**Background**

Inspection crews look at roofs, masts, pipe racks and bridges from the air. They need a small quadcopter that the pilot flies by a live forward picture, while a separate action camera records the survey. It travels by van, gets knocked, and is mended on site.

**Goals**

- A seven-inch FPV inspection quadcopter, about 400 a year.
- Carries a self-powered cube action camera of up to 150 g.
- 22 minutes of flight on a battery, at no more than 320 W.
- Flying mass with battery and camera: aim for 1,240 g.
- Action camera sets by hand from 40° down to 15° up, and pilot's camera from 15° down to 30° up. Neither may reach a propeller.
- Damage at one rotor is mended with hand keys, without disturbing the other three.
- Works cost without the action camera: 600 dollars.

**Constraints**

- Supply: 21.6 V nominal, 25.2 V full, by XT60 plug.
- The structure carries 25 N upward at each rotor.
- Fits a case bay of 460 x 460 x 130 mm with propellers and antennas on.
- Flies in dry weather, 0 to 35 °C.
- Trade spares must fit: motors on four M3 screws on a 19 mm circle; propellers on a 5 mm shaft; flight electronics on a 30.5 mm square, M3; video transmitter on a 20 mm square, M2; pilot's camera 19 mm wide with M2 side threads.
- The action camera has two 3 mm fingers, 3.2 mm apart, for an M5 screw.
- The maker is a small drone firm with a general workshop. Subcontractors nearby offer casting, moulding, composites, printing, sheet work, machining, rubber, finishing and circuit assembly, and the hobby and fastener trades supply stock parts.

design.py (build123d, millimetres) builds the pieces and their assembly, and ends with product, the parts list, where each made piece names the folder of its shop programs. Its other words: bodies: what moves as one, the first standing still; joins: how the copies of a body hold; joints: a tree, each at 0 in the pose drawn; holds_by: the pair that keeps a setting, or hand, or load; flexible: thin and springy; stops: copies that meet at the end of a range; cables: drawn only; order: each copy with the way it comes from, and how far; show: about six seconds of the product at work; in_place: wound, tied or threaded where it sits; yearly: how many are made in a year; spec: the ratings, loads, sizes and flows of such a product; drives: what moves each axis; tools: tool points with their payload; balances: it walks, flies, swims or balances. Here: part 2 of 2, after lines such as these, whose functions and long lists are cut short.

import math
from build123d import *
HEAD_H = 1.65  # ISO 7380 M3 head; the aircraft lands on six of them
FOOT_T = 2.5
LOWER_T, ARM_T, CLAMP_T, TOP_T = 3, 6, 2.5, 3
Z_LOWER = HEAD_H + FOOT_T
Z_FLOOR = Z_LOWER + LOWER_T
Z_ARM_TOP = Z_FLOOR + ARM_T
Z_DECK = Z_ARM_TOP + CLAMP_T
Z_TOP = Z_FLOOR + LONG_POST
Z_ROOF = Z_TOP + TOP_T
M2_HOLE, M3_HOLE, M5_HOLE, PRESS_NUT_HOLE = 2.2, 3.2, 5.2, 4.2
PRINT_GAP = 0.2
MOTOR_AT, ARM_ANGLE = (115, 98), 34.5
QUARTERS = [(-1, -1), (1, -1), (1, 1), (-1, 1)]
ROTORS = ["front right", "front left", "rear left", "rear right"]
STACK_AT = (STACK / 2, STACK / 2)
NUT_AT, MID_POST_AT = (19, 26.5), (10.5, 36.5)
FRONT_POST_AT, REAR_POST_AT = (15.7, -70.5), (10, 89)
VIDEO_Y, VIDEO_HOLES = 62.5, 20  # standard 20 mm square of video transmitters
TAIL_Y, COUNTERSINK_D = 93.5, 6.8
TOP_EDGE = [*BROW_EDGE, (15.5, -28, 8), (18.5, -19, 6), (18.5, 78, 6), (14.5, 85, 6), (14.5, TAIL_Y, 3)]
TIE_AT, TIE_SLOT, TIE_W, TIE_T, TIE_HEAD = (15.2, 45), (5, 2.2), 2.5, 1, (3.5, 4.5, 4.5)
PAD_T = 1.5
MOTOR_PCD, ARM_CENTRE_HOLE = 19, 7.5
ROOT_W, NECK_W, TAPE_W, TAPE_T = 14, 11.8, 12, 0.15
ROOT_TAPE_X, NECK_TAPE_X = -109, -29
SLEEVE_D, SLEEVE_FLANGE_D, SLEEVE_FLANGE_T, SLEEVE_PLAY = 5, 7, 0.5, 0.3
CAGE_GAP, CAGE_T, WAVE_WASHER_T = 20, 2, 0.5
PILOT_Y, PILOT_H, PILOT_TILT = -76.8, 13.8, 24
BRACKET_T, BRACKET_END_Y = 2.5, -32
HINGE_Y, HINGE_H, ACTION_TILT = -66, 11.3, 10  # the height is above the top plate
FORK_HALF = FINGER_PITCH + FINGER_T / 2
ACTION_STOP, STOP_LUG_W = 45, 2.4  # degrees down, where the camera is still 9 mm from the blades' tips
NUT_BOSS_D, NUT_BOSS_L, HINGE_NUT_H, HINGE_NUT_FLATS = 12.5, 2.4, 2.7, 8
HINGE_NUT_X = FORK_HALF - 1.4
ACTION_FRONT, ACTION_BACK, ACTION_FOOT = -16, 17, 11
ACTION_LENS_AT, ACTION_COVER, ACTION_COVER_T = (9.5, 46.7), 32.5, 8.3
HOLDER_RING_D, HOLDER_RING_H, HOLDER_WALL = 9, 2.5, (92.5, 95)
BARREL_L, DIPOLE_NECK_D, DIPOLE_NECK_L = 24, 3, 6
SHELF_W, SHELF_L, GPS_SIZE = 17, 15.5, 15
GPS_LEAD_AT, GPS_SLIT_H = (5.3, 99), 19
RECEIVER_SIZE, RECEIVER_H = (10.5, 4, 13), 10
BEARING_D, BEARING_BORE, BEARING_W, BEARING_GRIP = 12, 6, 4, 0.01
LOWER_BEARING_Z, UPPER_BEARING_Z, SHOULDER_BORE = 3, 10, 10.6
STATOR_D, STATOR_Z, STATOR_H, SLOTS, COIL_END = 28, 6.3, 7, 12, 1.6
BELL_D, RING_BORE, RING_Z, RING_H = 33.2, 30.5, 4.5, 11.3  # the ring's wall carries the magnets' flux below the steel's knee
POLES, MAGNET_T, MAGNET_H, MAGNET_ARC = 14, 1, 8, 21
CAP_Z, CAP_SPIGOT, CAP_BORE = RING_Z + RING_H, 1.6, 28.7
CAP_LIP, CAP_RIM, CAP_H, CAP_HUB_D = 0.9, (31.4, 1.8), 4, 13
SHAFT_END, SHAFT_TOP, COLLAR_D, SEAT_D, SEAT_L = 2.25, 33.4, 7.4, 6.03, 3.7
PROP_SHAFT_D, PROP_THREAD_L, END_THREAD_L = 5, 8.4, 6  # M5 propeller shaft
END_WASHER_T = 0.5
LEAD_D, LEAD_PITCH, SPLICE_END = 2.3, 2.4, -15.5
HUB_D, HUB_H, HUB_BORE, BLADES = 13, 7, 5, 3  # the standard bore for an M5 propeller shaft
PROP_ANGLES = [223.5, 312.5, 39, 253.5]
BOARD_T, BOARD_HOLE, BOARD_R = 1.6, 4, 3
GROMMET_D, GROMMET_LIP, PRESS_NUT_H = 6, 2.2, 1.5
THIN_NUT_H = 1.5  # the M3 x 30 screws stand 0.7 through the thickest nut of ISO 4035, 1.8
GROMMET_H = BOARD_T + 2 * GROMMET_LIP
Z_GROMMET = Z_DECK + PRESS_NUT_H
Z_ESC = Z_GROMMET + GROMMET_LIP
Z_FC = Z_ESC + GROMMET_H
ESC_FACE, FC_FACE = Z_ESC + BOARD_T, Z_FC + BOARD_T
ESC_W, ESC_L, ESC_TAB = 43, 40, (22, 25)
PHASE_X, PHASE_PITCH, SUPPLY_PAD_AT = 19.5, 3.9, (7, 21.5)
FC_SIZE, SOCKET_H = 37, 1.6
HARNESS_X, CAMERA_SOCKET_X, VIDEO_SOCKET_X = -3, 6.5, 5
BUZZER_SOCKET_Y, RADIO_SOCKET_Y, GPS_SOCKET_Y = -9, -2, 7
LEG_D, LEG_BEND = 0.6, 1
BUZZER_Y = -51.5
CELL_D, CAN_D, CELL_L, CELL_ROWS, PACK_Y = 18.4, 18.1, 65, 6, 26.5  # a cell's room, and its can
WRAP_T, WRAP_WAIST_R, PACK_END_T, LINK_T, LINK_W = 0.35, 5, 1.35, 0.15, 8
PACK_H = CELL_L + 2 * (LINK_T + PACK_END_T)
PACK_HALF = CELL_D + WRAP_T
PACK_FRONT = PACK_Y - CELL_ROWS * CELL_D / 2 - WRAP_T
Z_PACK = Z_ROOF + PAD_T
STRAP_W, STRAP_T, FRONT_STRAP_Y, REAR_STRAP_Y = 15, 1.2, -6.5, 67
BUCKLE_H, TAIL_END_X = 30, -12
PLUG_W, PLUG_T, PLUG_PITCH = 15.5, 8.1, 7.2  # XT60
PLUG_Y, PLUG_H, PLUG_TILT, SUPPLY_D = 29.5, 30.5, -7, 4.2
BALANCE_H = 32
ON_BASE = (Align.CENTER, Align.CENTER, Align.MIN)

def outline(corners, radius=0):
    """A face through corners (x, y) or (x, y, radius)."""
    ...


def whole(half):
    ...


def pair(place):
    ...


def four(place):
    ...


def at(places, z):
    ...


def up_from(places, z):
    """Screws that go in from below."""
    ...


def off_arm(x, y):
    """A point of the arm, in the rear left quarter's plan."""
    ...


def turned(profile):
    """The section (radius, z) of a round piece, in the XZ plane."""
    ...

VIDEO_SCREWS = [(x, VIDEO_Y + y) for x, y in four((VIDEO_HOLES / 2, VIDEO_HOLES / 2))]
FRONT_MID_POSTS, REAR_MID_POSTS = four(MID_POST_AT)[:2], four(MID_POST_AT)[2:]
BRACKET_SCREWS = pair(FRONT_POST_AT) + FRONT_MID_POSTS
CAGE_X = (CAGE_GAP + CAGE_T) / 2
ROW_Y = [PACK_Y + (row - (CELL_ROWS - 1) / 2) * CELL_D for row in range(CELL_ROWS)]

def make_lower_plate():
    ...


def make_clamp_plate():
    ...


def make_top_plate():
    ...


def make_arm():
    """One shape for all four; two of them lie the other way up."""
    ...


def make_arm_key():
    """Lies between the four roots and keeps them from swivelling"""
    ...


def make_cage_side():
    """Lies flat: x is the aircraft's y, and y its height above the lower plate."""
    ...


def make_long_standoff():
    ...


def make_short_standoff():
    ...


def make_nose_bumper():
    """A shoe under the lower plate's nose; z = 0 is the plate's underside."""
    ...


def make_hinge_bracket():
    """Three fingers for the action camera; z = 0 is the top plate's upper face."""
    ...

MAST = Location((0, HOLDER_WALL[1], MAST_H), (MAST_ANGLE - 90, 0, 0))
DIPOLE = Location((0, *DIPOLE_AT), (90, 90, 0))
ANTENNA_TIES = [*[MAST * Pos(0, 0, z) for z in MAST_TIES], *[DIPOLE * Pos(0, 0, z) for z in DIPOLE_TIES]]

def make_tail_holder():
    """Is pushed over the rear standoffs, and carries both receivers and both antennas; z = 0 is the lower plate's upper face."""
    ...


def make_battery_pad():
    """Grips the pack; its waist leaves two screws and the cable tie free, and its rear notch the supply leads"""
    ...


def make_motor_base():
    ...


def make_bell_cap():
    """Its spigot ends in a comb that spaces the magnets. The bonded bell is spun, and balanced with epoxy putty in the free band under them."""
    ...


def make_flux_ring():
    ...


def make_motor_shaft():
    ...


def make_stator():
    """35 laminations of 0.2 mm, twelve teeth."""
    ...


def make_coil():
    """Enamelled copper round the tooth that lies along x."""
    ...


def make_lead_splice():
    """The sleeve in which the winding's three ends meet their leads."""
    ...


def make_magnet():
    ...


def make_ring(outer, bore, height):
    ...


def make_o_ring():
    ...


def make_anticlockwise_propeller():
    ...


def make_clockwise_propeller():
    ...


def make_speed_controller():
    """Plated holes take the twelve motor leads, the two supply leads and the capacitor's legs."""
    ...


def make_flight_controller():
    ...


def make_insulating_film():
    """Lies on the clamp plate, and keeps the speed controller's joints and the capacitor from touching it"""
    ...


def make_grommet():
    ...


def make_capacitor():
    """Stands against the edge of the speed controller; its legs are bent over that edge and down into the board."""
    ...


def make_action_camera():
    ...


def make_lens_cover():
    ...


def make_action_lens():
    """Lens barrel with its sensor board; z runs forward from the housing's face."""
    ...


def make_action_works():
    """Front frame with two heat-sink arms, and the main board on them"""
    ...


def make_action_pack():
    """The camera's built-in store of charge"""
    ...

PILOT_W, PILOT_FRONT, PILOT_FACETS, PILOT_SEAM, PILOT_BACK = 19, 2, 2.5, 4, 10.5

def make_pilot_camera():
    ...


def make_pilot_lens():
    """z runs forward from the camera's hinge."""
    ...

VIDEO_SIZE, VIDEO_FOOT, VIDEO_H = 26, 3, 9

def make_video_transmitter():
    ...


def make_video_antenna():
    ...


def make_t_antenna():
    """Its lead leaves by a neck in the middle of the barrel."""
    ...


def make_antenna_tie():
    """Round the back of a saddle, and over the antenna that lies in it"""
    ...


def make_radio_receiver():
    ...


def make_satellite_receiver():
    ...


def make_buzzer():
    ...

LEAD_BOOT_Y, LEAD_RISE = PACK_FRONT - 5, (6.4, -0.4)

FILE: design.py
def pack_plan(radius, hollow):
    """Round all twelve cells, drawn in between them."""
    with BuildSketch() as plan:
        with Locations((0, PACK_Y)):
            with GridLocations(CELL_D, CELL_D, 2, CELL_ROWS):
                Circle(radius)
            Rectangle(CELL_D, (CELL_ROWS - 1) * CELL_D)
        fillet(plan.vertices().filter_by(lambda v: abs(v.X) < 0.01 or min(abs(v.Y - y) for y in ROW_Y) > CELL_D / 2 - 0.01), hollow)
    return plan.sketch


def make_battery_wrap():
    with BuildPart() as wrap:
        extrude(pack_plan(CELL_D / 2 + WRAP_T, WRAP_WAIST_R), amount=PACK_H)
        fillet(wrap.edges().group_by(Axis.Z)[0] + wrap.edges().group_by(Axis.Z)[-1], 2)
        with BuildSketch(Plane.XY.offset(PLUG_H - 8)):  # the leads leave by this boot
            with Locations((0, LEAD_BOOT_Y)):
                RectangleRounded(8, 9.5, 0.5, align=(Align.CENTER, Align.MIN))
        extrude(amount=18)
        with Locations(*[Location((0, LEAD_BOOT_Y + 2.8, PLUG_H + rise), (0, 90, 0)) for rise in LEAD_RISE]):
            Cylinder(SUPPLY_D / 2 + 0.05, 8, mode=Mode.SUBTRACT)
        with Locations((0, LEAD_BOOT_Y + 1.5, PLUG_H + 1)):
            Box(3, 12, 16, align=(Align.CENTER, Align.MIN, Align.CENTER), mode=Mode.SUBTRACT)
        extrude(Plane.XY.offset(PACK_END_T) * pack_plan(CELL_D / 2 + 0.02, WRAP_WAIST_R + WRAP_T), amount=PACK_H - 2 * PACK_END_T, mode=Mode.SUBTRACT)
    return wrap.part


def make_cell():
    r = CAN_D / 2
    with BuildPart() as cell:
        revolve(turned([(0, 0), (r - 0.4, 0), (r, 0.5), (r, CELL_L - 1.7), (r - 0.4, CELL_L - 1.2), (3.3, CELL_L - 1.2), (3.3, CELL_L), (0, CELL_L)]), Axis.Z)
    return cell.part


def make_series_link():
    with BuildPart() as link:
        Box(CELL_D + LINK_W, CELL_D + LINK_W, LINK_T, align=ON_BASE)
        Box(CELL_D - LINK_W, CELL_D - LINK_W, LINK_T, align=ON_BASE, mode=Mode.SUBTRACT)
    return link.part


def make_end_link():
    with BuildPart() as link:
        Box(CELL_D + LINK_W, LINK_W, LINK_T, align=ON_BASE)
    return link.part


def plug_section(inset):
    """An XT60's keyed section: square on the plus side, bevelled on the minus side."""
    x, z = PLUG_T / 2 - inset, PLUG_W / 2 - inset
    return Plane.XZ * outline(whole([(x - 1.5, -z), (x, 1.5 - z), (x, z)]), 0.4)


PLUG_PINS = [Location((0, 0, way * PLUG_PITCH / 2), (-90, 0, 0)) for way in (1, -1)]


def make_battery_plug():
    """y = 0 is where the two halves meet."""
    with BuildPart() as plug:
        extrude(plug_section(0), amount=8, dir=(0, -1, 0))
        extrude(plug_section(0.9), amount=7.5, dir=(0, 1, 0))
        with Locations(*PLUG_PINS):
            Cylinder(3.5 / 2, 7.5, align=ON_BASE, mode=Mode.SUBTRACT)
    return plug.part


def make_plug_sheath():
    with BuildPart() as sheath:
        with BuildSketch(Plane.XZ.offset(8)):
            RectangleRounded(PLUG_T - 0.4, PLUG_W - 0.4, 2.5)
        extrude(amount=11)
        fillet(sheath.edges().group_by(Axis.Y)[0], 1.2)
    return sheath.part


def make_supply_plug():
    with BuildPart() as plug:
        extrude(plug_section(0), amount=16, dir=(0, 1, 0))
        extrude(plug_section(0.8), amount=7.8, dir=(0, 1, 0), mode=Mode.SUBTRACT)
        with Locations(*[pin * Pos(0, 0, 1) for pin in PLUG_PINS]):
            Cylinder(3.5 / 2, 7, align=ON_BASE)
    return plug.part


def make_balance_plug():
    with BuildPart() as plug:
        Box(4, 7.5, 19.8)
        with Locations(*[(0, 3.75, k * 2.5) for k in range(-3, 4)]):
            Box(1.4, 4, 1.4, mode=Mode.SUBTRACT)
    return plug.part


def make_strap(right, left):
    """A loop under the top plate and over the pack; right and left are the corners where it rides over leads and plugs."""
    under, edge = -PAD_T - TOP_T, TOP_EDGE[5][0] + 0.3
    inside = outline([(edge, under, 0.5), *left, (PACK_HALF + 0.05, PACK_H, 2), (-PACK_HALF - 0.05, PACK_H, 2), *right, (-edge, under, 0.5)])
    with BuildPart() as strap:
        with BuildSketch(Plane.XZ.offset(-STRAP_W / 2)):
            add(inside)
            offset(amount=STRAP_T)
            add(inside, mode=Mode.SUBTRACT)
        extrude(amount=STRAP_W)
        # its tail, about 70 long, turns back at the buckle on the left flank and sticks over the top
        with BuildSketch(Plane.XZ.offset(-STRAP_W / 2)):
            add(inside)
            offset(amount=2 * STRAP_T)
            add(inside, mode=Mode.SUBTRACT)
            with Locations((TAIL_END_X, BUCKLE_H)):
                Rectangle(PACK_H, PACK_H, align=(Align.MIN, Align.MIN), mode=Mode.INTERSECT)
        extrude(amount=STRAP_W)
        with BuildSketch(Plane.YZ.offset(left[-1][0] + STRAP_T / 2)):
            with Locations(Location((0, BUCKLE_H - 1), 90)):
                RectangleRounded(8, STRAP_W + 5, 2)
                Rectangle(3.5, STRAP_W + 0.5, mode=Mode.SUBTRACT)
        extrude(amount=2.2)
    return strap.part


def make_front_strap():
    return make_strap([(-24.8, PLUG_H + 10, 3), (-24.8, PLUG_H - 3, 3)], [(PACK_HALF + 4.1, BALANCE_H - 10.5, 1), (PACK_HALF + 4.1, BALANCE_H + 10.5, 1)])


def make_rear_strap():
    """Holds both of the aircraft's supply leads to the pack's flank."""
    over = -PACK_HALF - SUPPLY_D - 0.25
    return make_strap([(over, PLUG_H + 1, 3), (over, PLUG_H - 9, 3)], [(PACK_HALF + 0.05, 1, 0)])


def make_lead_tie():
    """Holds both supply leads under the top plate's edge, so that unplugging doesn't pull on their pads; z = 0 is the plate's underside"""
    slot, edge = -TIE_AT[0] - TIE_SLOT[1] / 2 + 0.05, -TOP_EDGE[5][0]
    far, low = slot - SUPPLY_D - 0.3, -2 * SUPPLY_D - 0.3
    inside = outline([(slot, TOP_T), (edge, TOP_T), (far, -1, 2), (far, low, 2), (slot, low, 2)])
    with BuildPart() as tie:
        with BuildSketch(Plane.XZ.offset(-TIE_W / 2)):
            add(inside)
            offset(amount=TIE_T)
            add(inside, mode=Mode.SUBTRACT)
        extrude(amount=TIE_W)
        with Locations((slot + TIE_T + 1.5, 0, -2.5)):
            Box(*TIE_HEAD)
    return tie.part


def make_tape(width):
    """Round an arm and its three motor leads."""
    inside = outline(whole([(width / 2, 0), (width / 2, ARM_T), (LEAD_PITCH + 0.8, ARM_T + LEAD_D + 0.1, 1.5)]))
    with BuildPart() as tape:
        with BuildSketch(Plane.YZ):
            add(inside)
            offset(amount=TAPE_T)
            add(inside, mode=Mode.SUBTRACT)
        extrude(amount=TAPE_W)
    return tape.part


# ================================================================ screws and nuts
def make_screw(d, length, head):
    """head: the section of the head from the shank outward and up, the key's size and the socket's depth."""
    rim, key, depth = head
    top = rim[-1][1]
    with BuildPart() as screw:
        revolve(turned([(0, -length), (0.38 * d, -length), (d / 2, 0.12 * d - length), *rim, (0, top)]), Axis.Z)
        with BuildSketch(Plane.XY.offset(top)):
            RegularPolygon(key / 2, 6, major_radius=False)
        extrude(amount=-depth, mode=Mode.SUBTRACT)
    return screw.part


BUTTON_M3 = ([(1.5, 0), (2.85, 0), (2.85, 0.3), (2.2, 1.35, 2), (1.2, HEAD_H)], 2, 1.1)
BUTTON_M5 = ([(2.5, 0), (4.75, 0), (4.75, 0.5), (3.7, 2.25, 3.3), (1.9, 2.75)], 3, 1.7)
PAN_M2 = ([(1, 0), (2, 0), (2, 1.6, 0.9)], 1.5, 0.9)
SUNK_M3 = ([(1.5, -1.86), (3.36, 0)], 2, 1.1)


def make_nut(d, flats, height):
    with BuildPart() as nut:
        with BuildSketch():
            RegularPolygon(flats / 2, 6, major_radius=False)
        extrude(amount=height)
        revolve(turned([(d / 2, 0), (flats / 2, 0), (0.6 * flats, 0.07 * flats), (0.6 * flats, height - 0.07 * flats), (flats / 2, height), (d / 2, height)]), Axis.Z, mode=Mode.INTERSECT)
    return nut.part


PROP_NUT_H = 6.2


def make_propeller_nut():
    hexagon = make_nut(PROP_SHAFT_D, 8, 4.4)
    with BuildPart() as nut:
        add(hexagon)
        revolve(turned([(0, 0), (5.5, 0), (5.5, 0.7), (3.9, 1.4), (3.9, PROP_NUT_H, 1), (0, PROP_NUT_H)]), Axis.Z)
        Hole(PROP_SHAFT_D / 2)
    return nut.part


def make_sleeve(length):
    """A compression limiter; z = 0 is the face that the screw's head bears on"""
    bore, shank, flange = M3_HOLE / 2, SLEEVE_D / 2, SLEEVE_FLANGE_D / 2
    with BuildPart() as sleeve:
        revolve(turned([(bore, 0), (flange, 0), (flange, -SLEEVE_FLANGE_T), (shank, -SLEEVE_FLANGE_T), (shank, -length), (bore, -length)]), Axis.Z)
    return sleeve.part


def make_press_nut():
    with BuildPart() as nut:
        revolve(turned([(1.5, -0.9), (PRESS_NUT_HOLE / 2, -0.9), (PRESS_NUT_HOLE / 2, 0), (3.15, 0), (3.15, PRESS_NUT_H), (1.5, PRESS_NUT_H)]), Axis.Z)
    return nut.part


# ================================================================ places
MOTORS = [Location((sx * MOTOR_AT[0], sy * MOTOR_AT[1], Z_ARM_TOP), (0, 0, 90 * (1 - sx) + sx * sy * ARM_ANGLE)) for sx, sy in QUARTERS]
ARMS = [motor * (Pos(0, 0, -ARM_T) if sx == sy else Rot(180, 0, 0)) for motor, (sx, sy) in zip(MOTORS, QUARTERS)]
Z_PROP = Z_ARM_TOP + CAP_Z + CAP_H
PROPS = [Location((x, y, Z_PROP), (0, 0, angle)) for (x, y), angle in zip(four(MOTOR_AT), PROP_ANGLES)]
BRACKET_HEADS = at(BRACKET_SCREWS, Z_ROOF + BRACKET_T + SLEEVE_FLANGE_T)
ACTION = Location((0, HINGE_Y, Z_ROOF + HINGE_H), (-ACTION_TILT, 0, 0))
PILOT = Location((0, PILOT_Y, Z_FLOOR + PILOT_H), (-PILOT_TILT, 0, 0))
CHEEKS = [PILOT * Location((side * (CAGE_GAP / 2 + CAGE_T), 0, 0), (0, side * 90, 0)) for side in (-1, 1)]
PACK = Location((0, 0, Z_PACK))
PLUG = Location((-PACK_HALF - PLUG_T / 2, PLUG_Y, Z_PACK + PLUG_H), (PLUG_TILT, 0, 0))
TAIL = Location((0, 0, Z_FLOOR))
RECEIVER = TAIL * Pos(0, HOLDER_WALL[0], RECEIVER_H)
GPS_Y = TAIL_Y + PRINT_GAP + SHELF_L / 2
CELLS = [PACK * (Location((x, y, PACK_END_T + LINK_T)) if row % 2 == 0 else Location((x, y, PACK_H - PACK_END_T - LINK_T), (180, 0, 0)))
         for row, y in enumerate(ROW_Y) for x in (-CELL_D / 2, CELL_D / 2)]
LINKS = [PACK * Pos(0, y + CELL_D / 2, PACK_END_T if row % 2 else PACK_H - PACK_END_T - LINK_T) for row, y in enumerate(ROW_Y[:-1])]

if __name__ == "__main__":
    arm, cage_side, long_post, short_post = make_arm(), make_cage_side(), make_long_standoff(), make_short_standoff()
    base, cap, flux_ring, shaft = make_motor_base(), make_bell_cap(), make_flux_ring(), make_motor_shaft()
    stator, coil, splice, magnet, o_ring = make_stator(), make_coil(), make_lead_splice(), make_magnet(), make_o_ring()
    outer_ring, inner_ring = make_ring(BEARING_D, 7.9, BEARING_W), make_ring(7.7, BEARING_BORE, BEARING_W)
    end_washer, foot = make_ring(8, M3_HOLE, END_WASHER_T), make_ring(6, M3_HOLE, FOOT_T)
    anticlockwise, clockwise, prop_nut = make_anticlockwise_propeller(), make_clockwise_propeller(), make_propeller_nut()
    m3 = {length: make_screw(3, length, BUTTON_M3) for length in (5, 8, 10, 12, 14, 16, 30)}
    m2, wave_washer = make_screw(2, 6, PAN_M2), make_ring(5, M2_HOLE, WAVE_WASHER_T)
    sunk, thin_nut, press_nut, grommet = make_screw(3, 8, SUNK_M3), make_nut(3, 5.5, THIN_NUT_H), make_press_nut(), make_grommet()
    bumper_sleeve, bracket_sleeve, antenna_tie = make_sleeve(FOOT_T), make_sleeve(BRACKET_T + SLEEVE_FLANGE_T), make_antenna_tie()
    cell, link, end_link, root_tape, neck_tape = make_cell(), make_series_link(), make_end_link(), make_tape(ROOT_W), make_tape(NECK_W)
    assembly = Compound(children=[
        Location((0, 0, Z_LOWER)) * make_lower_plate(),  # Lower plate-1
        Location((0, 0, Z_FLOOR)) * make_arm_key(),  # Arm key-1
        *[place * arm for place in ARMS],  # Arm
        Location((0, 0, Z_ARM_TOP)) * make_clamp_plate(),  # Clamp plate-1
        Location((0, 0, Z_DECK)) * make_insulating_film(),  # Insulating film-1
        *[place * press_nut for place in at(four(NUT_AT) + four(STACK_AT), Z_DECK)],  # Press nut
        *[place * m3[14] for place in up_from(four(NUT_AT), Z_LOWER)],  # Outer arm screw
        *[place * m3[16] for place in up_from(four(MID_POST_AT), Z_LOWER)],  # Inner arm screw
        *[place * short_post for place in at(four(MID_POST_AT), Z_DECK)],  # Short standoff
        *[place * long_post for place in at(pair(FRONT_POST_AT) + pair(REAR_POST_AT), Z_FLOOR)],  # Long standoff
        Location((0, 0, Z_LOWER)) * make_nose_bumper(),  # Nose bumper-1
        *[place * bumper_sleeve for place in up_from(pair(FRONT_POST_AT), HEAD_H)],  # Bumper sleeve
        *[place * m3[12] for place in up_from(pair(FRONT_POST_AT), HEAD_H)],  # Bumper screw
        *[place * m3[8] for place in up_from(pair(REAR_POST_AT), Z_LOWER)],  # Tail screw
        *[Location((x - CAGE_T / 2, 0, Z_FLOOR), (90, 90, 0)) * cage_side for x in (-CAGE_X, CAGE_X)],  # Cage side
        Location((0, 0, Z_TOP)) * make_top_plate(),  # Top plate-1
        *[place * m3[8] for place in at(pair(REAR_POST_AT), Z_ROOF)],  # Top screw
        *[place * sunk for place in at(REAR_MID_POSTS, Z_ROOF)],  # Deck screw
        Location((0, 0, Z_ROOF)) * make_hinge_bracket(),  # Hinge bracket-1
        *[place * bracket_sleeve for place in BRACKET_HEADS],  # Bracket sleeve
        *[place * m3[12] for place in BRACKET_HEADS],  # Bracket screw
        TAIL * make_tail_holder(),  # Tail holder-1
        *[motor * base for motor in MOTORS],  # Motor base
        *[motor * Rot(0, 0, 45 + 90 * k) * Location((MOTOR_PCD / 2, 0, -ARM_T), (180, 0, 0)) * m3[10] for motor in MOTORS for k in range(4)],  # Motor screw
        *[motor * stator for motor in MOTORS],  # Stator
        *[motor * Rot(0, 0, 360 * k / SLOTS) * coil for motor in MOTORS for k in range(SLOTS)],  # Winding
        *[motor * splice for motor in MOTORS],  # Lead splice
        *[motor * Pos(0, 0, z) * outer_ring for motor in MOTORS for z in (LOWER_BEARING_Z, UPPER_BEARING_Z)],  # Bearing outer ring
        *[motor * Pos(0, 0, z) * inner_ring for motor in MOTORS for z in (LOWER_BEARING_Z, UPPER_BEARING_Z)],  # Bearing inner ring
        *[motor * shaft for motor in MOTORS],  # Motor shaft
        *[motor * Pos(0, 0, CAP_Z) * cap for motor in MOTORS],  # Bell cap
        *[motor * Pos(0, 0, RING_Z) * flux_ring for motor in MOTORS],  # Flux ring
        *[motor * Rot(0, 0, 360 * k / POLES - MAGNET_ARC / 2) * magnet for motor in MOTORS for k in range(POLES)],  # Magnet
        *[motor * Pos(0, 0, (SHAFT_END + LOWER_BEARING_Z) / 2) * o_ring for motor in MOTORS],  # Preload ring
        *[motor * Pos(0, 0, SHAFT_END - END_WASHER_T) * end_washer for motor in MOTORS],  # Shaft washer
        *[motor * Location((0, 0, SHAFT_END - END_WASHER_T), (180, 0, 0)) * m3[5] for motor in MOTORS],  # Shaft screw
        *[place * anticlockwise for place in PROPS[0::2]],  # Anticlockwise propeller
        *[place * clockwise for place in PROPS[1::2]],  # Clockwise propeller
        *[place * Pos(0, 0, HUB_H) * prop_nut for place in PROPS],  # Propeller nut
        *[motor * Pos(ROOT_TAPE_X, 0, -ARM_T) * root_tape for motor in MOTORS],  # Root tape
        *[motor * Pos(NECK_TAPE_X, 0, -ARM_T) * neck_tape for motor in MOTORS],  # Neck tape
        *[place * foot for place in at(four(STACK_AT), HEAD_H)],  # Stack foot
        *[place * m3[30] for place in up_from(four(STACK_AT), HEAD_H)],  # Stack screw
        *[place * thin_nut for place in at(four(STACK_AT), Z_GROMMET + 2 * GROMMET_H)],  # Stack nut
        *[place * grommet for z in (Z_GROMMET, Z_GROMMET + GROMMET_H) for place in at(four(STACK_AT), z)],  # Grommet
        Location((0, 0, Z_ESC)) * make_speed_controller(),  # Speed controller-1
        Location((0, 0, Z_FC)) * make_flight_controller(),  # Flight controller-1
        Location((0, ESC_TAB[1], ESC_FACE + LEG_BEND), (-90, 0, 0)) * make_capacitor(),  # Capacitor-1
        Location((0, BUZZER_Y, Z_FLOOR)) * make_buzzer(),  # Buzzer-1
        Location((0, VIDEO_Y, Z_FLOOR)) * make_video_transmitter(),  # Video transmitter-1
        *[place * m2 for place in up_from(VIDEO_SCREWS, Z_LOWER)],  # Video screw
        TAIL * MAST * make_video_antenna(),  # Video antenna-1
        RECEIVER * make_radio_receiver(),  # Radio receiver-1
        TAIL * DIPOLE * make_t_antenna(),  # T antenna-1
        *[TAIL * place * antenna_tie for place in ANTENNA_TIES],  # Antenna tie
        Location((0, GPS_Y, Z_ROOF)) * make_satellite_receiver(),  # Satellite receiver-1
        PILOT * make_pilot_camera(),  # Pilot camera-1
        PILOT * Rot(90, 0, 0) * make_pilot_lens(),  # Pilot lens-1
        *[place * wave_washer for place in CHEEKS],  # Camera washer
        *[place * Pos(0, 0, WAVE_WASHER_T) * m2 for place in CHEEKS],  # Camera screw
        ACTION * make_action_camera(),  # Action camera-1
        ACTION * make_lens_cover(),  # Lens cover-1
        ACTION * Location((ACTION_LENS_AT[0], ACTION_FRONT, ACTION_LENS_AT[1]), (90, 0, 0)) * make_action_lens(),  # Action lens-1
        ACTION * make_action_works(),  # Action camera works-1
        ACTION * make_action_pack(),  # Action camera pack-1
        Location((-FORK_HALF, HINGE_Y, Z_ROOF + HINGE_H), (0, -90, 0)) * make_screw(5, 18, BUTTON_M5),  # Hinge screw-1

        Location((HINGE_NUT_X, HINGE_Y, Z_ROOF + HINGE_H), (0, 90, 0)) * make_nut(5, HINGE_NUT_FLATS, HINGE_NUT_H),  # Hinge nut-1
        Location((0, 0, Z_ROOF)) * make_battery_pad(),  # Battery pad-1
        Location((0, TIE_AT[1], Z_TOP)) * make_lead_tie(),  # Lead tie-1
        PACK * make_battery_wrap(),  # Battery-1
        *[place * cell for place in CELLS],  # Cell
        *[place * link for place in LINKS],  # Series link
        *[PACK * Pos(0, y, PACK_END_T) * end_link for y in (ROW_Y[0], ROW_Y[-1])],  # End link
        PLUG * make_battery_plug(),  # Battery plug-1
        PLUG * make_plug_sheath(),  # Plug sheath-1
        PACK * Pos(PACK_HALF + 2, FRONT_STRAP_Y + 3.75, BALANCE_H) * make_balance_plug(),  # Balance plug-1
        PLUG * make_supply_plug(),  # Supply plug-1
        PACK * Pos(0, FRONT_STRAP_Y, 0) * make_front_strap(),  # Front strap-1
        PACK * Pos(0, REAR_STRAP_Y, 0) * make_rear_strap(),  # Rear strap-1
    ])


# ================================================================ leads
def lead(d, finish, points, start=None, end=None, first="frame"):
    """A cable through points; start and end are its directions at the ends, first the body that it starts on."""
    points = [Vector(*p) for p in points]
    ways = [(b - a).normalized() for a, b in zip(points, points[1:])]
    spans = [(b - a).length for a, b in zip(points, points[1:])]
    inner = [a * far + b * near for a, b, near, far in zip(ways, ways[1:], spans, spans[1:])]
    ways = [Vector(*start) if start else ways[0], *inner, Vector(*end) if end else ways[-1]]
    bodies = [first] + ["frame"] * (len(points) - 1)
    return {"d": d, "finish": f"{finish} plastic",
            "through": [[body, [round(v, 2) for v in p], [round(v, 3) for v in way.normalized()]] for body, p, way in zip(bodies, points, ways)]}


def loom(colours, points, start, end, spread=(1, 0, 0), first="frame", pitch=1):
    """28 AWG signal wires side by side along spread; a list gives it for the first points, and its last holds for the rest."""
    spreads = spread + spread[-1:] * len(points) if isinstance(spread, list) else [spread] * len(points)
    return [lead(0.8, colour, [tuple(Vector(*p) + Vector(*s).normalized() * (pitch * (k - (len(colours) - 1) / 2))) for p, s in zip(points, spreads)], start, end, first)
            for k, colour in enumerate(colours)]


def on(place, *point):
    return tuple((place * Pos(*point)).position)


def way(place, *direction):
    return tuple(Vector(*on(place, *direction)) - place.position)


def motor_lead(sx, sy, lane):
    """From the splice along the arm, under both tapes, round the press nut and on to its pad."""
    flat, pad = Z_ARM_TOP + LEAD_D / 2 + 0.03, Z_ESC + BOARD_T + LEAD_D / 2
    side = lane * LEAD_PITCH
    points = [(*off_arm(SPLICE_END, side), flat + 0.3), (*off_arm(NECK_TAPE_X + TAPE_W / 2, side), flat), (*off_arm(NECK_TAPE_X - 5, side), flat),
              (*off_arm(ROOT_TAPE_X + TAPE_W + 5, side), flat), (*off_arm(ROOT_TAPE_X + TAPE_W / 2, side), flat), (*off_arm(ROOT_TAPE_X + 2, side), flat),
              (22 - side, 30.5 + 0.3 * side, flat + 3.7 + 0.45 * side), (23.7 - side, 21.5, pad + 0.1 + 0.2 * side), (23.6 - 0.9 * side, 12.5 + 2.6 * lane, pad + 0.3),
              (PHASE_X, (1.5 + lane) * PHASE_PITCH, pad)]
    return lead(LEAD_D, "black", [(sx * x, sy * y, z) for x, y, z in points], end=(-sx, -0.9 * sy, 0))


FC_PLUG = FC_FACE + SOCKET_H
FLANK_X, TIED_X = -PACK_HALF - SUPPLY_D / 2, -TIE_AT[0] - (TIE_SLOT[1] + SUPPLY_D) / 2 - 0.1  # the supply leads under the rear strap, and in the tie
SERIAL = ["black", "red", "yellow", "green"]

# Rails and circuits
# Pack:  twelve high-drain 18650 cells, 6S2P, 21.6 V (25.2 V full), 60 A, and 90 A for seconds; XT60 pair (60 A, 120 A for seconds) and 12 AWG leads
#        to the speed controller, with 1000 uF and a 26 V suppressor across its pads.
#        A flight pack has no protection board or main fuse, since a cut would drop the aircraft: each cell has its own interrupter and vent,
#        and the flight controller holds the current to the pack's rating, warns at 3.0 V a cell and lands at 2.8 V.
# Speed controller: four three-phase bridges of 40 V transistors, 42 A peak each; three 18 AWG leads to each motor. At its rated torque a motor
#        carries 20 A and, pulsed, draws 15 A from the pack: 60 A for four. Peak torque only speeds a rotor up, for some hundredths of a second.
#        It commutates by back-EMF and brakes electrically, so there is no encoder or brake. Its own rails: 10 V for the gates, 3.3 V for its processors.
# Harness, eight ways: pack voltage behind a 2 A fuse and ground to the flight controller, the current signal, four motor commands and a spare ground.
# Flight controller: 9 V 1 A to the video transmitter (five ways); 5 V 1 A to the buzzer (two), pilot camera (three), radio receiver (four) and
#        satellite receiver (six); 3.3 V 0.3 A to its processor, gyro, barometer, log memory and on-screen display. All three converters bear 36 V.
# The action camera runs on its own charge.
# Stop: the arming switch of the pilot's radio, or loss of the link, stops all four bridges; pulling the XT60 cuts every rail.
CABLES = [
    *[motor_lead(sx, sy, lane) for sx, sy in QUARTERS for lane in (-1, 0, 1)],
    # the pack's own leads, round its front cell and under the front strap
    *[lead(SUPPLY_D, colour, [(-4, PACK_FRONT - 2.2, Z_PACK + PLUG_H + rise), (-13, PACK_FRONT - 2.8, Z_PACK + PLUG_H + rise + 0.3),
                              (-20.3, -25.5, Z_PACK + PLUG_H + rise + 0.8), (-22.4, -16, Z_PACK + PLUG_H + rise + 1), (-22.4, 0, Z_PACK + PLUG_H + rise + 0.6),
                              on(PLUG, 0, -19, pin * PLUG_PITCH / 2)], (-1, -0.4, 0), way(PLUG, 0, 1, 0))
      for colour, pin, rise in zip(("red", "black"), (1, -1), LEAD_RISE)],
    *loom(["red", *["black"] * 6], [(4, PACK_FRONT - 2, Z_PACK + BALANCE_H), (13, PACK_FRONT - 1, Z_PACK + BALANCE_H), (19.5, -23, Z_PACK + BALANCE_H),
                                    (PACK_HALF + 2, FRONT_STRAP_Y, Z_PACK + BALANCE_H)], (1, 0, 0), (0, 1, 0), (0, 0, 1), pitch=2.2),
    # The aircraft's supply leads, in black sleeves, run under the rear strap and round the pack's end. They cross the plane of the blades
    # on the centre line, in the top plate's window, and go forward under that plate, through the tie, to their pads
    lead(SUPPLY_D, "black", [on(PLUG, 0, 16, PLUG_PITCH / 2), (FLANK_X, 60, Z_PACK + 30.5), (FLANK_X, 74, Z_PACK + 28.5), (-17.2, 83.8, Z_PACK + 24), (-8.4, 88.9, Z_PACK + 16.5),
                             (-1.2, 87.5, Z_PACK + 7.7), (1.5, 81.7, Z_TOP + 2.3), (-2.6, 71.8, Z_TOP - 6.8), (-12.7, 59.7, Z_TOP - 9.3), (TIED_X, TIE_AT[1], Z_TOP - 6.4),
                             (-15.5, 31.6, ESC_FACE + 3.9), (-SUPPLY_PAD_AT[0], SUPPLY_PAD_AT[1], ESC_FACE + SUPPLY_D / 2)], way(PLUG, 0, 1, 0), (1, -0.55, 0)),
    lead(SUPPLY_D, "black", [on(PLUG, 0, 16, -PLUG_PITCH / 2), (FLANK_X, 60, Z_PACK + 24), (FLANK_X, 74, Z_PACK + 22.2), (-17.6, 83.2, Z_PACK + 18.2), (-9.6, 88.2, Z_PACK + 11.4),
                             (-3.6, 86.1, Z_PACK + 2.8), (-3.3, 79.6, Z_TOP - 1.3), (-7.8, 70.8, Z_TOP - 5.5), (-14.5, 59.3, Z_TOP - 4), (TIED_X, TIE_AT[1], Z_TOP - 2.15),
                             (-13.9, 32, ESC_FACE + 8.8), (-4.6, 23.5, ESC_FACE + 6.7), (SUPPLY_PAD_AT[0], SUPPLY_PAD_AT[1], ESC_FACE + SUPPLY_D / 2)], way(PLUG, 0, 1, 0), (1, 0, -0.5)),
    # harness between the two boards
    *loom(["red", "black", "yellow", "green", "white", "blue", "orange", "black"],
          [(HARNESS_X, -ESC_L / 2, ESC_FACE + SOCKET_H), (HARNESS_X, -ESC_L / 2 - 2, ESC_FACE + SOCKET_H), (HARNESS_X, -ESC_L / 2 - 4.7, (ESC_FACE + FC_FACE) / 2 + SOCKET_H),
           (HARNESS_X, -ESC_L / 2 - 2, FC_PLUG), (HARNESS_X, -FC_SIZE / 2, FC_PLUG)], (0, -1, 0), (0, 1, 0)),
    # pilot camera, with slack for its tilt, aft along the floor and up to the flight controller
    *loom(["red", "yellow", "black"], [on(PILOT, -5, PILOT_BACK, 3), (-5.5, -61.5, Z_FLOOR + 8.5), (-6.5, -57, Z_FLOOR + 3), (-6.8, -51, Z_FLOOR + 2.5), (-6.3, -46, Z_FLOOR + 7.5),
                                       (-3.5, -39.5, Z_DECK + 2.5), (3, -32, Z_DECK + 6.5), (CAMERA_SOCKET_X, -24, FC_PLUG - 0.7), (CAMERA_SOCKET_X, -FC_SIZE / 2, FC_PLUG)],
          way(PILOT, 0, 1, 0), (0, 1, 0), first="pilot camera", pitch=0.85),
    *loom([*SERIAL, "white"], [(VIDEO_SOCKET_X, FC_SIZE / 2, FC_PLUG), (4.5, 25, FC_PLUG + 0.5), (3, 36, FC_PLUG + 0.3), (3, 44.3, FC_PLUG - 0.3), (3, 47.3, Z_DECK + 5),
                               (3, 46.6, Z_FLOOR + 8), (3, VIDEO_Y - VIDEO_SIZE / 2, Z_FLOOR + 4.5)], (0, 1, 0), (0, 1, 0), pitch=0.85),
    # both receivers sit on the tail holder; their leads run forward inside the rear and the middle standoff, which keep them from the blades
    *loom(SERIAL, [(FC_SIZE / 2, RADIO_SOCKET_Y, FC_PLUG), (23.5, 2.5, FC_PLUG), (24.3, 13, FC_PLUG), (19, 24.5, FC_PLUG), (10, 31.2, FC_PLUG), (7.1, MID_POST_AT[1], FC_PLUG),
                   (7.5, 44, FC_PLUG - 0.5), (7.5, 60, FC_PLUG - 4), (5, 77, Z_FLOOR + 13.5), on(RECEIVER, 3, -RECEIVER_SIZE[1], 3)], (1, 0, 0), (0, 1, 0), (0, 0, 1), pitch=0.85),
    *loom(SERIAL, [(*GPS_LEAD_AT, Z_ROOF), (*GPS_LEAD_AT, FC_PLUG + 4.8), (GPS_LEAD_AT[0], GPS_LEAD_AT[1] - 1.4, FC_PLUG + 1.4), (GPS_LEAD_AT[0], HOLDER_WALL[1] - 0.8, FC_PLUG),
                   (GPS_LEAD_AT[0], REAR_POST_AT[1], FC_PLUG), (6, 70, FC_PLUG), (6.2, 44, FC_PLUG), (6.2, MID_POST_AT[1] - 0.5, FC_PLUG), (9.3, 30.4, FC_PLUG), (18, 23.5, FC_PLUG),
                   (22.3, 11.5, FC_PLUG), (FC_SIZE / 2, GPS_SOCKET_Y, FC_PLUG)], (0, 0, -1), (-1, 0, 0), [(0, -1, 0), (0, -1, 0), (0, -1, 1), (0, 0, 1)], pitch=0.85),
    *loom(["red", "black"], [(FC_SIZE / 2, BUZZER_SOCKET_Y, FC_PLUG), (22.5, -13, FC_PLUG), (21, -24, FC_PLUG - 1), (16.5, -35, Z_DECK + 8), (13, -45, Z_FLOOR + 8), (4.5, BUZZER_Y, Z_FLOOR + 3)],
          (1, 0, 0), (-1, 0, 0), (0, 0, 1)),
    # coaxial leads of the two antennas
    lead(1.4, "black", [(0, VIDEO_Y + VIDEO_SIZE / 2, Z_FLOOR + 5), (0, 81.5, Z_FLOOR + 9), (0, 85.5, Z_FLOOR + 17), on(TAIL * MAST, 0, 0, -3), on(TAIL * MAST, 0, 0, 0)],
         (0, 1, 0), way(MAST, 0, 0, 1)),
    lead(1.2, "black", [on(RECEIVER, 0, -2.5, -RECEIVER_SIZE[2] / 2), (0, HOLDER_WALL[1] - 1, Z_FLOOR + 1.2), (0, 98.5, Z_FLOOR + 2.7), on(TAIL * DIPOLE, -DIPOLE_NECK_L, 0, 0)],
         (0, 0.7, -1), (0, 1, 0)),
]


# ================================================================ product
def copies(name, first, last=None):
    return [f"{name}-{k}" for k in range(first, (last or first) + 1)]


def of_motor(name, n, each=1):
    return copies(name, (n - 1) * each + 1, n * each)


def propeller_of(n):
    return f"{'Anticlockwise' if n % 2 else 'Clockwise'} propeller-{(n + 1) // 2}"


def put(names, side=None, travel=30):
    return {"put": names, **({"from": side, "travel": travel} if side else {})}


def thread(d, pitch, start, end, male=False):
    return {"male": male, "d": d, "pitch": pitch, "from": list(start), "to": list(end)}


ABOVE, BELOW = [0, 0, 1], [0, 0, -1]
FOUR = (1, 2, 3, 4)
FRAME_SHEET = {"material": "aluminium 6061-T6", "finish": "#2c2c2c anodised aluminium"}
PRINTED = {"material": "PA12", "finish": "#333335 plastic"}
SLEEVE = {"material": "aluminium 7075-T6", "finish": "#38383b anodised aluminium", "grams": 0.12}
CABLE_TIE = {"material": "PA6", "finish": "black plastic", "grams": 0.2, "flexible": True}
WOUND_STATOR = "wound stator 2807 of a brushless motor, 12 slots, 1300 rpm/V, 25 V 42 A"
BEARING = "ball bearing MR126ZZ 6x12x4"
BATTERY = "lithium-ion battery pack 6S2P 18650, 21.6 V 6 Ah 60 A, with XT60 and balance lead"
ACTION_CAMERA = "cube action camera 5.3K with finger mount, self-powered"
PILOT_CAMERA = "FPV camera 19 mm, 5 V 1 W"
ACTION_PARTS = ["Action camera-1", "Lens cover-1", "Action lens-1", "Action camera works-1", "Action camera pack-1"]
BATTERY_PARTS = ["Battery-1", *copies("Cell", 1, 2 * CELL_ROWS), *copies("Series link", 1, CELL_ROWS - 1), *copies("End link", 1, 2), "Battery plug-1", "Plug sheath-1", "Balance plug-1"]


def motor_steps(n):
    bearings = list(zip(of_motor("Bearing outer ring", n, 2), of_motor("Bearing inner ring", n, 2)))
    # each magnet is glued in between two teeth of the cap; the bell is balanced before it goes on
    return [{"group": f"bell {n}", "steps": [put([f"Bell cap-{n}"]), put([f"Motor shaft-{n}"], BELOW), put([f"Flux ring-{n}"], BELOW), put(of_motor("Magnet", n, POLES), BELOW)]},
            {"group": f"motor {n}", "steps": [put([f"Motor base-{n}"]), put(list(bearings[0]), BELOW), put(list(bearings[1]), ABOVE),
                                              put([f"Stator-{n}", *of_motor("Winding", n, SLOTS), f"Lead splice-{n}"], ABOVE), put([f"@bell {n}"], ABOVE),
                                              put([f"Preload ring-{n}"], BELOW), put([f"Shaft washer-{n}"], BELOW), put([f"Shaft screw-{n}"], BELOW)]},
            put([f"@motor {n}"], ABOVE), put(of_motor("Motor screw", n, 4), BELOW)]


def board_steps(name, first, *more):
    return [{"group": name.lower(), "steps": [put([f"{name}-1"]), *more, put(copies("Grommet", first, first + 3), ABOVE, 10)]}, put([f"@{name.lower()}"], ABOVE)]


def motor_joins(n):
    # the bearings are a light press, and go in wet with retaining compound for 150 C, which keeps their outer rings from creeping in the warm tube
    return [*[[ring, f"Motor base-{n}", how] for ring in of_motor("Bearing outer ring", n, 2) for how in ("press", "glue")],
            # thread locker
            [f"Shaft screw-{n}", f"Motor shaft-{n}", "glue"], *[[screw, f"Motor base-{n}", "glue"] for screw in of_motor("Motor screw", n, 4)],
            [f"Stack nut-{n}", f"Stack screw-{n}", "glue"],
            [f"Stator-{n}", f"Motor base-{n}", "glue"], [f"Motor shaft-{n}", f"Bell cap-{n}", "press"], [f"Flux ring-{n}", f"Bell cap-{n}", "glue"],
            *[[magnet, f"Flux ring-{n}", "glue"] for magnet in of_motor("Magnet", n, POLES)],
            *[[f"Press nut-{nut}", "Clamp plate-1", "press"] for nut in (n, n + 4)], [f"Root tape-{n}", f"Arm-{n}", "glue"], [f"Neck tape-{n}", f"Arm-{n}", "glue"]]


# Every M3 screw of the frame goes in with medium thread locker, which a key still undoes; the sleeved ones are drawn to 0.6 N m.
LOCKED = [*zip(copies("Outer arm screw", 1, 4) + copies("Stack screw", 1, 4), copies("Press nut", 1, 8)),
          *zip(copies("Inner arm screw", 1, 4), copies("Short standoff", 1, 4)),
          *zip(copies("Bumper screw", 1, 2) + copies("Tail screw", 1, 2), copies("Long standoff", 1, 4)),
          *zip(copies("Bracket screw", 1, 2) + copies("Top screw", 1, 2), copies("Long standoff", 1, 4)),
          *zip(copies("Bracket screw", 3, 4) + copies("Deck screw", 1, 2), copies("Short standoff", 1, 4))]


def spin(turns, seconds):
    return {"move": {f"{name} rotor": 360 * turns for name in ROTORS}, "seconds": seconds, "steady": True}


product = {
    "name": "Seven-inch FPV inspection quadcopter",
    "yearly": 400,
    "pieces": {
        "Lower plate": {"folder": "lower_plate", **FRAME_SHEET},
        "Clamp plate": {"folder": "clamp_plate", **FRAME_SHEET},
        "Top plate": {"folder": "top_plate", **FRAME_SHEET},
        "Arm": {"folder": "arm", **FRAME_SHEET},
        "Arm key": {"folder": "arm_key", **FRAME_SHEET},
        "Cage side": {"folder": "cage_side", **FRAME_SHEET},
        "Long standoff": {"folder": "long_standoff", "material": "aluminium 6061-T6", "finish": "#4a4a4e anodised aluminium"},
        "Short standoff": {"folder": "short_standoff", "material": "aluminium 6061-T6", "finish": "#4a4a4e anodised aluminium"},
        "Nose bumper": {"folder": "nose_bumper", **PRINTED},
        "Hinge bracket": {"folder": "hinge_bracket", **PRINTED},
        "Tail holder": {"folder": "tail_holder", **PRINTED},
        "Battery pad": {"folder": "battery_pad", "material": "rubber EPDM", "finish": "black rubber"},
        "Motor base": {"folder": "motor_base", "material": "aluminium 7075-T6", "finish": "#38383b anodised aluminium"},
        "Bell cap": {"folder": "bell_cap", "material": "aluminium 7075-T6", "finish": "#38383b anodised aluminium"},
        "Flux ring": {"folder": "flux_ring", "material": "mild steel S235", "finish": "#38383b chrome"},
        "Motor shaft": {"folder": "motor_shaft", "material": "stainless steel 420", "finish": "stainless steel"},
        "Anticlockwise propeller": {"folder": "anticlockwise_propeller", "material": "PC", "finish": "#242424 plastic"},
        "Clockwise propeller": {"folder": "clockwise_propeller", "material": "PC", "finish": "#242424 plastic"},
        "Speed controller": {"folder": "speed_controller", "material": "FR4", "finish": "black plastic"},
        "Flight controller": {"folder": "flight_controller", "material": "FR4", "finish": "black plastic"},
        "Stator": {"bought": WOUND_STATOR, "material": "electrical steel M270-35A", "finish": "#2f3a36 paint", "grams": 14.5},
        "Winding": {"bought": WOUND_STATOR, "material": "copper", "finish": "#8a3f18 paint", "grams": 0.55},
        "Lead splice": {"bought": WOUND_STATOR, "material": "PVC", "finish": "black plastic", "grams": 0.5},
        "Magnet": {"bought": "arc magnet N52H 5.5 x 8 x 1", "material": "neodymium", "finish": "nickel", "grams": 0.32},
        "Bearing outer ring": {"bought": BEARING, "material": "bearing steel 100Cr6", "finish": "steel", "grams": 1.2},
        "Bearing inner ring": {"bought": BEARING, "material": "bearing steel 100Cr6", "finish": "steel", "grams": 0.5},
        "Preload ring": {"bought": "ORING 6x1"},
        "Shaft washer": {"bought": "brass washer 3.2 x 8 x 0.5", "material": "brass C260", "finish": "brass", "grams": 0.2},
        "Shaft screw": {"bought": "ISO7380 M3x5", "finish": "blackened steel"},
        "Propeller nut": {"bought": "flanged nylon-insert lock nut M5", "material": "aluminium 7075-T6", "finish": "#4a4a4e anodised aluminium", "grams": 0.7,
                          "threads": [thread(PROP_SHAFT_D, 0.8, (0, 0, 0), (0, 0, PROP_NUT_H))]},
        "Motor screw": {"bought": "ISO7380 M3x10", "finish": "stainless steel"},
        "Press nut": {"bought": "CLINCH M3"},
        "Outer arm screw": {"bought": "ISO7380 M3x14", "finish": "stainless steel"},
        "Inner arm screw": {"bought": "ISO7380 M3x16", "finish": "stainless steel"},
        "Bumper sleeve": {"bought": "flanged compression limiter M3, 3.2 x 5 x 2.5, flange 7", **SLEEVE},
        "Bumper screw": {"bought": "ISO7380 M3x12", "finish": "stainless steel"},
        "Tail screw": {"bought": "ISO7380 M3x8", "finish": "stainless steel"},
        "Top screw": {"bought": "ISO7380 M3x8", "finish": "stainless steel"},
        "Deck screw": {"bought": "ISO10642 M3x8", "finish": "blackened steel"},
        "Bracket sleeve": {"bought": "flanged compression limiter M3, 3.2 x 5 x 3, flange 7", **SLEEVE},
        "Bracket screw": {"bought": "ISO7380 M3x12", "finish": "stainless steel"},
        "Stack screw": {"bought": "ISO7380 M3x30", "finish": "stainless steel"},
        "Stack nut": {"bought": "ISO4035 M3"},
        "Video screw": {"bought": "ISO7045 M2x6"},
        "Camera screw": {"bought": "ISO7045 M2x6"},
        "Camera washer": {"bought": "DIN137 M2", "finish": "blackened steel"},
        "Hinge screw": {"bought": "ISO7380 M5x18", "finish": "blackened steel"},
        "Hinge nut": {"bought": "ISO4035 M5"},
        "Stack foot": {"bought": "nylon spacer 3.2 x 6 x 2.5", "material": "PA6", "finish": "black plastic", "grams": 0.06},
        "Grommet": {"bought": "silicone stack grommet M3 for a 4 mm hole", "material": "silicone", "finish": "#30343c rubber", "grams": 0.15},
        "Insulating film": {"bought": "self-adhesive polycarbonate film 0.25 mm, cut to shape", "material": "PC", "finish": "black plastic", "grams": 0.6},
        "Root tape": {"bought": "PVC insulating tape 12 mm", "material": "PVC", "finish": "#1c1c1c plastic", "grams": 0.1, "flexible": True},
        "Neck tape": {"bought": "black PVC insulating tape 12 mm", "material": "PVC", "finish": "#1c1c1c plastic", "grams": 0.1, "flexible": True},
        "Capacitor": {"bought": "low-ESR electrolytic capacitor 1000 uF 35 V, 10 x 20", "material": "aluminium", "finish": "black plastic", "grams": 2.6},
        "Buzzer": {"bought": "active buzzer 9 mm, 5 V 0.15 W", "material": "PBT-GF30", "finish": "black plastic", "grams": 1},
        "Video transmitter": {"bought": "video transmitter 5.8 GHz with heat sink, 9 V 5 W, 20 mm holes", "material": "aluminium 6061-T6", "finish": "black paint", "grams": 10,
                              "threads": [thread(2, 0.4, (x, y - VIDEO_Y, 0), (x, y - VIDEO_Y, 4.5)) for x, y in VIDEO_SCREWS]},
        "Video antenna": {"bought": "circularly polarised antenna 5.8 GHz, 130 mm", "material": "PC", "finish": "#242424 plastic", "grams": 7},
        "Radio receiver": {"bought": "long-range radio receiver 868 MHz in shrink sleeve, 5 V 0.5 W", "material": "FR4", "finish": "black plastic", "grams": 1},
        "T antenna": {"bought": "sleeved T dipole antenna 868 MHz", "material": "PVC", "finish": "#303030 plastic", "grams": 3.4},
        "Satellite receiver": {"bought": "satellite receiver 15 x 15 with patch antenna, 5 V 0.15 W", "material": "FR4", "finish": "#2a2a2a plastic", "grams": 2.7},
        "Pilot camera": {"bought": PILOT_CAMERA, "material": "ABS", "finish": "#1a1a1a plastic", "grams": 6,
                         "threads": [thread(2, 0.4, (side * CAGE_GAP / 2, 0, 0), (side * (CAGE_GAP / 2 - 4), 0, 0)) for side in (-1, 1)]},
        "Pilot lens": {"bought": PILOT_CAMERA, "material": "glass", "finish": "#38383b chrome", "grams": 3},
        "Action camera": {"bought": ACTION_CAMERA, "material": "PC", "finish": "#343233 plastic", "grams": 36},
        "Lens cover": {"bought": ACTION_CAMERA, "material": "PC", "finish": "#484747 plastic", "grams": 10},
        "Action lens": {"bought": ACTION_CAMERA, "material": "glass", "finish": "#38383b chrome", "grams": 20},
        "Action camera works": {"bought": ACTION_CAMERA, "material": "aluminium A380", "finish": "aluminium", "grams": 35},
        "Action camera pack": {"bought": ACTION_CAMERA, "material": "aluminium", "finish": "aluminium", "grams": 32},
        "Battery": {"bought": BATTERY, "material": "PVC", "finish": "#1b1918 plastic", "grams": 14},
        "Cell": {"bought": BATTERY, "material": "steel DC01", "finish": "#8a8f96 plastic", "grams": 46},
        "Series link": {"bought": BATTERY, "material": "nickel", "finish": "nickel", "grams": 0.8},
        "End link": {"bought": BATTERY, "material": "nickel", "finish": "nickel", "grams": 0.3},
        "Battery plug": {"bought": BATTERY, "material": "PA6", "finish": "#b4ac1e plastic", "grams": 3.5},
        "Plug sheath": {"bought": BATTERY, "material": "PA6", "finish": "#222222 plastic", "grams": 0.8},
        "Balance plug": {"bought": BATTERY, "material": "PA6", "finish": "white plastic", "grams": 0.6},
        "Supply plug": {"bought": "XT60 male plug, 60 A", "material": "PA6", "finish": "#b4ac1e plastic", "grams": 3.5},
        "Lead tie": {"bought": "cable tie 2.5 x 100", **CABLE_TIE},
        "Antenna tie": {"bought": "cable tie 2.5 x 80", **CABLE_TIE},
        "Front strap": {"bought": "hook-and-loop battery strap 15 x 300", "material": "fabric", "finish": "#262322 fabric", "grams": 4},
        "Rear strap": {"bought": "hook-and-loop battery strap 15 x 300, black", "material": "fabric", "finish": "#262322 fabric", "grams": 4},
    },
    "bodies": {
        "frame": ["Lower plate-1"],
        **{f"{name} rotor": [f"Bell cap-{n}", f"Motor shaft-{n}", f"Flux ring-{n}", *of_motor("Magnet", n, POLES), *of_motor("Bearing inner ring", n, 2),
                             f"Preload ring-{n}", f"Shaft washer-{n}", f"Shaft screw-{n}", propeller_of(n), f"Propeller nut-{n}"] for n, name in zip(FOUR, ROTORS)},
        "action camera": ACTION_PARTS,
        "pilot camera": ["Pilot camera-1", "Pilot lens-1", *copies("Camera washer", 1, 2), *copies("Camera screw", 1, 2)],
    },
    "joins": [
        *[join for n in FOUR for join in motor_joins(n)],
        *[[screw, nut, "glue"] for screw, nut in LOCKED],
        # the sleeves are bedded in epoxy, which fills the print's play and keeps them captive
        *[[sleeve, "Nose bumper-1", "glue"] for sleeve in copies("Bumper sleeve", 1, 2)],
        *[[sleeve, "Hinge bracket-1", "glue"] for sleeve in copies("Bracket sleeve", 1, 4)],
        # the capacitor floats with its board; a bead of silicone against the board's edge relieves its legs
        ["Capacitor-1", "Speed controller-1", "solder"], ["Capacitor-1", "Speed controller-1", "glue"],
        ["Buzzer-1", "Lower plate-1", "glue"], ["Radio receiver-1", "Tail holder-1", "glue"], ["Satellite receiver-1", "Tail holder-1", "glue"],  # foam tape
        ["Hinge nut-1", "Hinge bracket-1", "press"],
        *[[post, "Tail holder-1", "press"] for post in copies("Long standoff", 3, 4)],
        *[[tie, held, "tie"] for first, antenna in ((1, "Video antenna-1"), (3, "T antenna-1"))
          for tie in copies("Antenna tie", first, first + 1) for held in (antenna, "Tail holder-1")],
        *[[f"Series link-{row}", cell, "weld"] for row in range(1, CELL_ROWS) for cell in copies("Cell", 2 * row - 1, 2 * row + 2)],
        *[[f"End link-{end}", cell, "weld"] for end, row in ((1, 1), (2, CELL_ROWS)) for cell in copies("Cell", 2 * row - 1, 2 * row)],
        ["Battery pad-1", "Top plate-1", "glue"], ["Lead tie-1", "Top plate-1", "tie"],
        ["Insulating film-1", "Clamp plate-1", "glue"],  # its own adhesive
        ["Supply plug-1", "Battery plug-1", "press"],  # plugged by hand and held by its sprung contacts
        # the straps close by buckle and hook-and-loop, and open for every change of pack
        *[[strap, held, "tie"] for strap in ("Front strap-1", "Rear strap-1") for held in ("Battery-1", "Top plate-1")],
    ],
    "joints": [
        # diagonal rotors turn the same way; each axis points so that its working sense is positive
        *[{"name": f"{name} rotor", "type": "hinge", "on": "frame", "moves": f"{name} rotor", "at": [x, y, Z_ARM_TOP + STATOR_Z], "axis": [0, 0, 1 if n % 2 else -1]}
          for n, name, (x, y) in zip(FOUR, ROTORS, four(MOTOR_AT))],
        # The action camera tilts between the bracket's lugs, which keep it out of the front propellers, and the pack.
        # The pilot camera tilts between the two decks. Both are set with their screws eased, and then clamped.
        {"name": "action camera tilt", "type": "hinge", "on": "frame", "moves": "action camera", "at": list(ACTION.position), "axis": [-1, 0, 0],
         "range": [-ACTION_STOP - ACTION_TILT, 9], "holds_by": ["Hinge bracket-1", "Action camera-1"]},
        {"name": "pilot camera tilt", "type": "hinge", "on": "frame", "moves": "pilot camera", "at": list(PILOT.position), "axis": [-1, 0, 0],
         "range": [-17 - PILOT_TILT, 35 - PILOT_TILT], "holds_by": ["Cage side-1", "Pilot camera-1"]},
    ],
    "stops": [{"joint": "action camera tilt", "at": -ACTION_STOP - ACTION_TILT, "between": ["Action camera-1", "Hinge bracket-1"]}],
    # 1300 rpm/V gives 0.0073 N m/A: 20 A for good, 42 A at most, 21,500 rpm
    "drives": [{"joint": f"{name} rotor", "by": [f"Stator-{n}", f"Flux ring-{n}"], "rated": 0.15, "peak": 0.3, "speed": 129000} for n, name in zip(FOUR, ROTORS)],
    "tools": [{"on": "Hinge bracket-1", "at": list(ACTION.position), "payload_kg": 0.15}],
    "balances": True,
    "cables": CABLES,
    "order": [
        put(["Lower plate-1"]), put(["Arm key-1"], ABOVE),
        {"group": "clamp", "steps": [put(["Clamp plate-1"]), put(copies("Press nut", 1, 8), ABOVE), put(["Insulating film-1"], ABOVE)]}, put(["@clamp"], ABOVE),
        # the stack screws, left loose at first, line the two plates up; each arm slides in along its slot, up to the key
        *[step for n in FOUR for step in ({"group": f"stack screw {n}", "steps": [put([f"Stack screw-{n}"]), put([f"Stack foot-{n}"], ABOVE, 40)]},
                                          put([f"@stack screw {n}"], BELOW, 40))],
        *[step for n, motor in zip(FOUR, MOTORS) for step in (put([f"Arm-{n}"], list(way(motor, 1, 0, 0)), 45), put([f"Outer arm screw-{n}"], BELOW))],
        # one hand stands each standoff over its hole and holds its knurl, while the other drives the screw
        *[step for n in FOUR for step in (put([f"Short standoff-{n}"], ABOVE), put([f"Inner arm screw-{n}"], BELOW))],
        *[step for n in (1, 2) for step in (put([f"Long standoff-{n + 2}"], ABOVE), put([f"Tail screw-{n}"], BELOW))],
        {"group": "bumper", "steps": [put(["Nose bumper-1"]), put(copies("Bumper sleeve", 1, 2), BELOW, 10)]},
        put(["@bumper"], BELOW), *[step for n in (1, 2) for step in (put([f"Long standoff-{n}"], ABOVE), put([f"Bumper screw-{n}"], BELOW))],
        *[step for n in FOUR for step in motor_steps(n)],
        # capacitor and supply leads are soldered on the bench, on a hot plate; the motor leads from above, at the board's free edges
        *board_steps("Speed controller", 1, put(["Capacitor-1"], ABOVE)),
        {"put": copies("Root tape", 1, 4) + copies("Neck tape", 1, 4), "in_place": "wound"},
        *board_steps("Flight controller", 5), put(copies("Stack nut", 1, 4), ABOVE),
        put(["Buzzer-1"], ABOVE), put(["Video transmitter-1"], ABOVE), put(copies("Video screw", 1, 4), BELOW),
        {"group": "tail", "steps": [put(["Tail holder-1"]), {"put": ["T antenna-1"], "path": [[0, 0, 8], [0, 25, 0]]},
                                    put(["Video antenna-1"], list(way(MAST, 0, 0, 1)), 40), {"put": copies("Antenna tie", 1, 4), "in_place": "tied"},
                                    put(["Radio receiver-1"], [0, -1, 0]), put(["Satellite receiver-1"], ABOVE)]}, put(["@tail"], ABOVE, 40),
        {"group": "cage", "steps": [put(["Pilot camera-1", "Pilot lens-1"]), put(["Cage side-1"], [-1, 0, 0]), put(["Cage side-2"], [1, 0, 0]),
                                    *[put([f"{name}-{n}"], [side, 0, 0]) for name in ("Camera washer", "Camera screw") for n, side in ((1, -1), (2, 1))]]},
        put(["@cage"], ABOVE, 40),  # its screws stay half a turn loose until the top plate is on, so that the cheeks find their slots
        # every signal lead is laid inside the standoffs and plugged while the deck is open; the XT60 comes up through the top plate's window
        put(["Top plate-1"], ABOVE),
        put(copies("Top screw", 1, 2), ABOVE), put(copies("Deck screw", 1, 2), ABOVE), put(["Battery pad-1"], ABOVE),
        {"put": ["Lead tie-1"], "in_place": "tied"},
        {"group": "bracket", "steps": [put(["Hinge bracket-1"]), put(copies("Bracket sleeve", 1, 4), ABOVE)]},
        put(["@bracket"], ABOVE), put(copies("Bracket screw", 1, 4), ABOVE), put(["Hinge nut-1"], ABOVE, 15),
        put(ACTION_PARTS, ABOVE), put(["Hinge screw-1"], [-1, 0, 0]),
        # the rear strap closes over the supply leads, which slide 8 mm under it as the plug is pushed home or pulled
        put(BATTERY_PARTS, ABOVE), {"put": ["Front strap-1", "Rear strap-1"], "in_place": "tied"},
        put([propeller_of(n) for n in FOUR], ABOVE), put(copies("Propeller nut", 1, 4), ABOVE),
        put(["Supply plug-1"], list(way(PLUG, 0, 1, 0)), 9),
    ],
    "show": [
        {"move": {"action camera tilt": -22, "pilot camera tilt": -PILOT_TILT}, "seconds": 0.8},
        {"move": {"action camera tilt": 5, "pilot camera tilt": 8}, "seconds": 0.8},
        spin(1, 1), spin(4, 1.4), spin(10, 2),
    ],
    "spec": {"grams": 1240, "volts": 21.6, "watts": 320, "run_hours": 0.37, "mates": [["Clamp plate-1", "holes 30.5"], ["Arm-1", "PCD 19"]],
             "loads": [{"on": f"Motor base-{n}", "newtons": 25, "way": ABOVE, "at": [x, y, Z_ARM_TOP]} for n, (x, y) in zip(FOUR, four(MOTOR_AT))]},
}
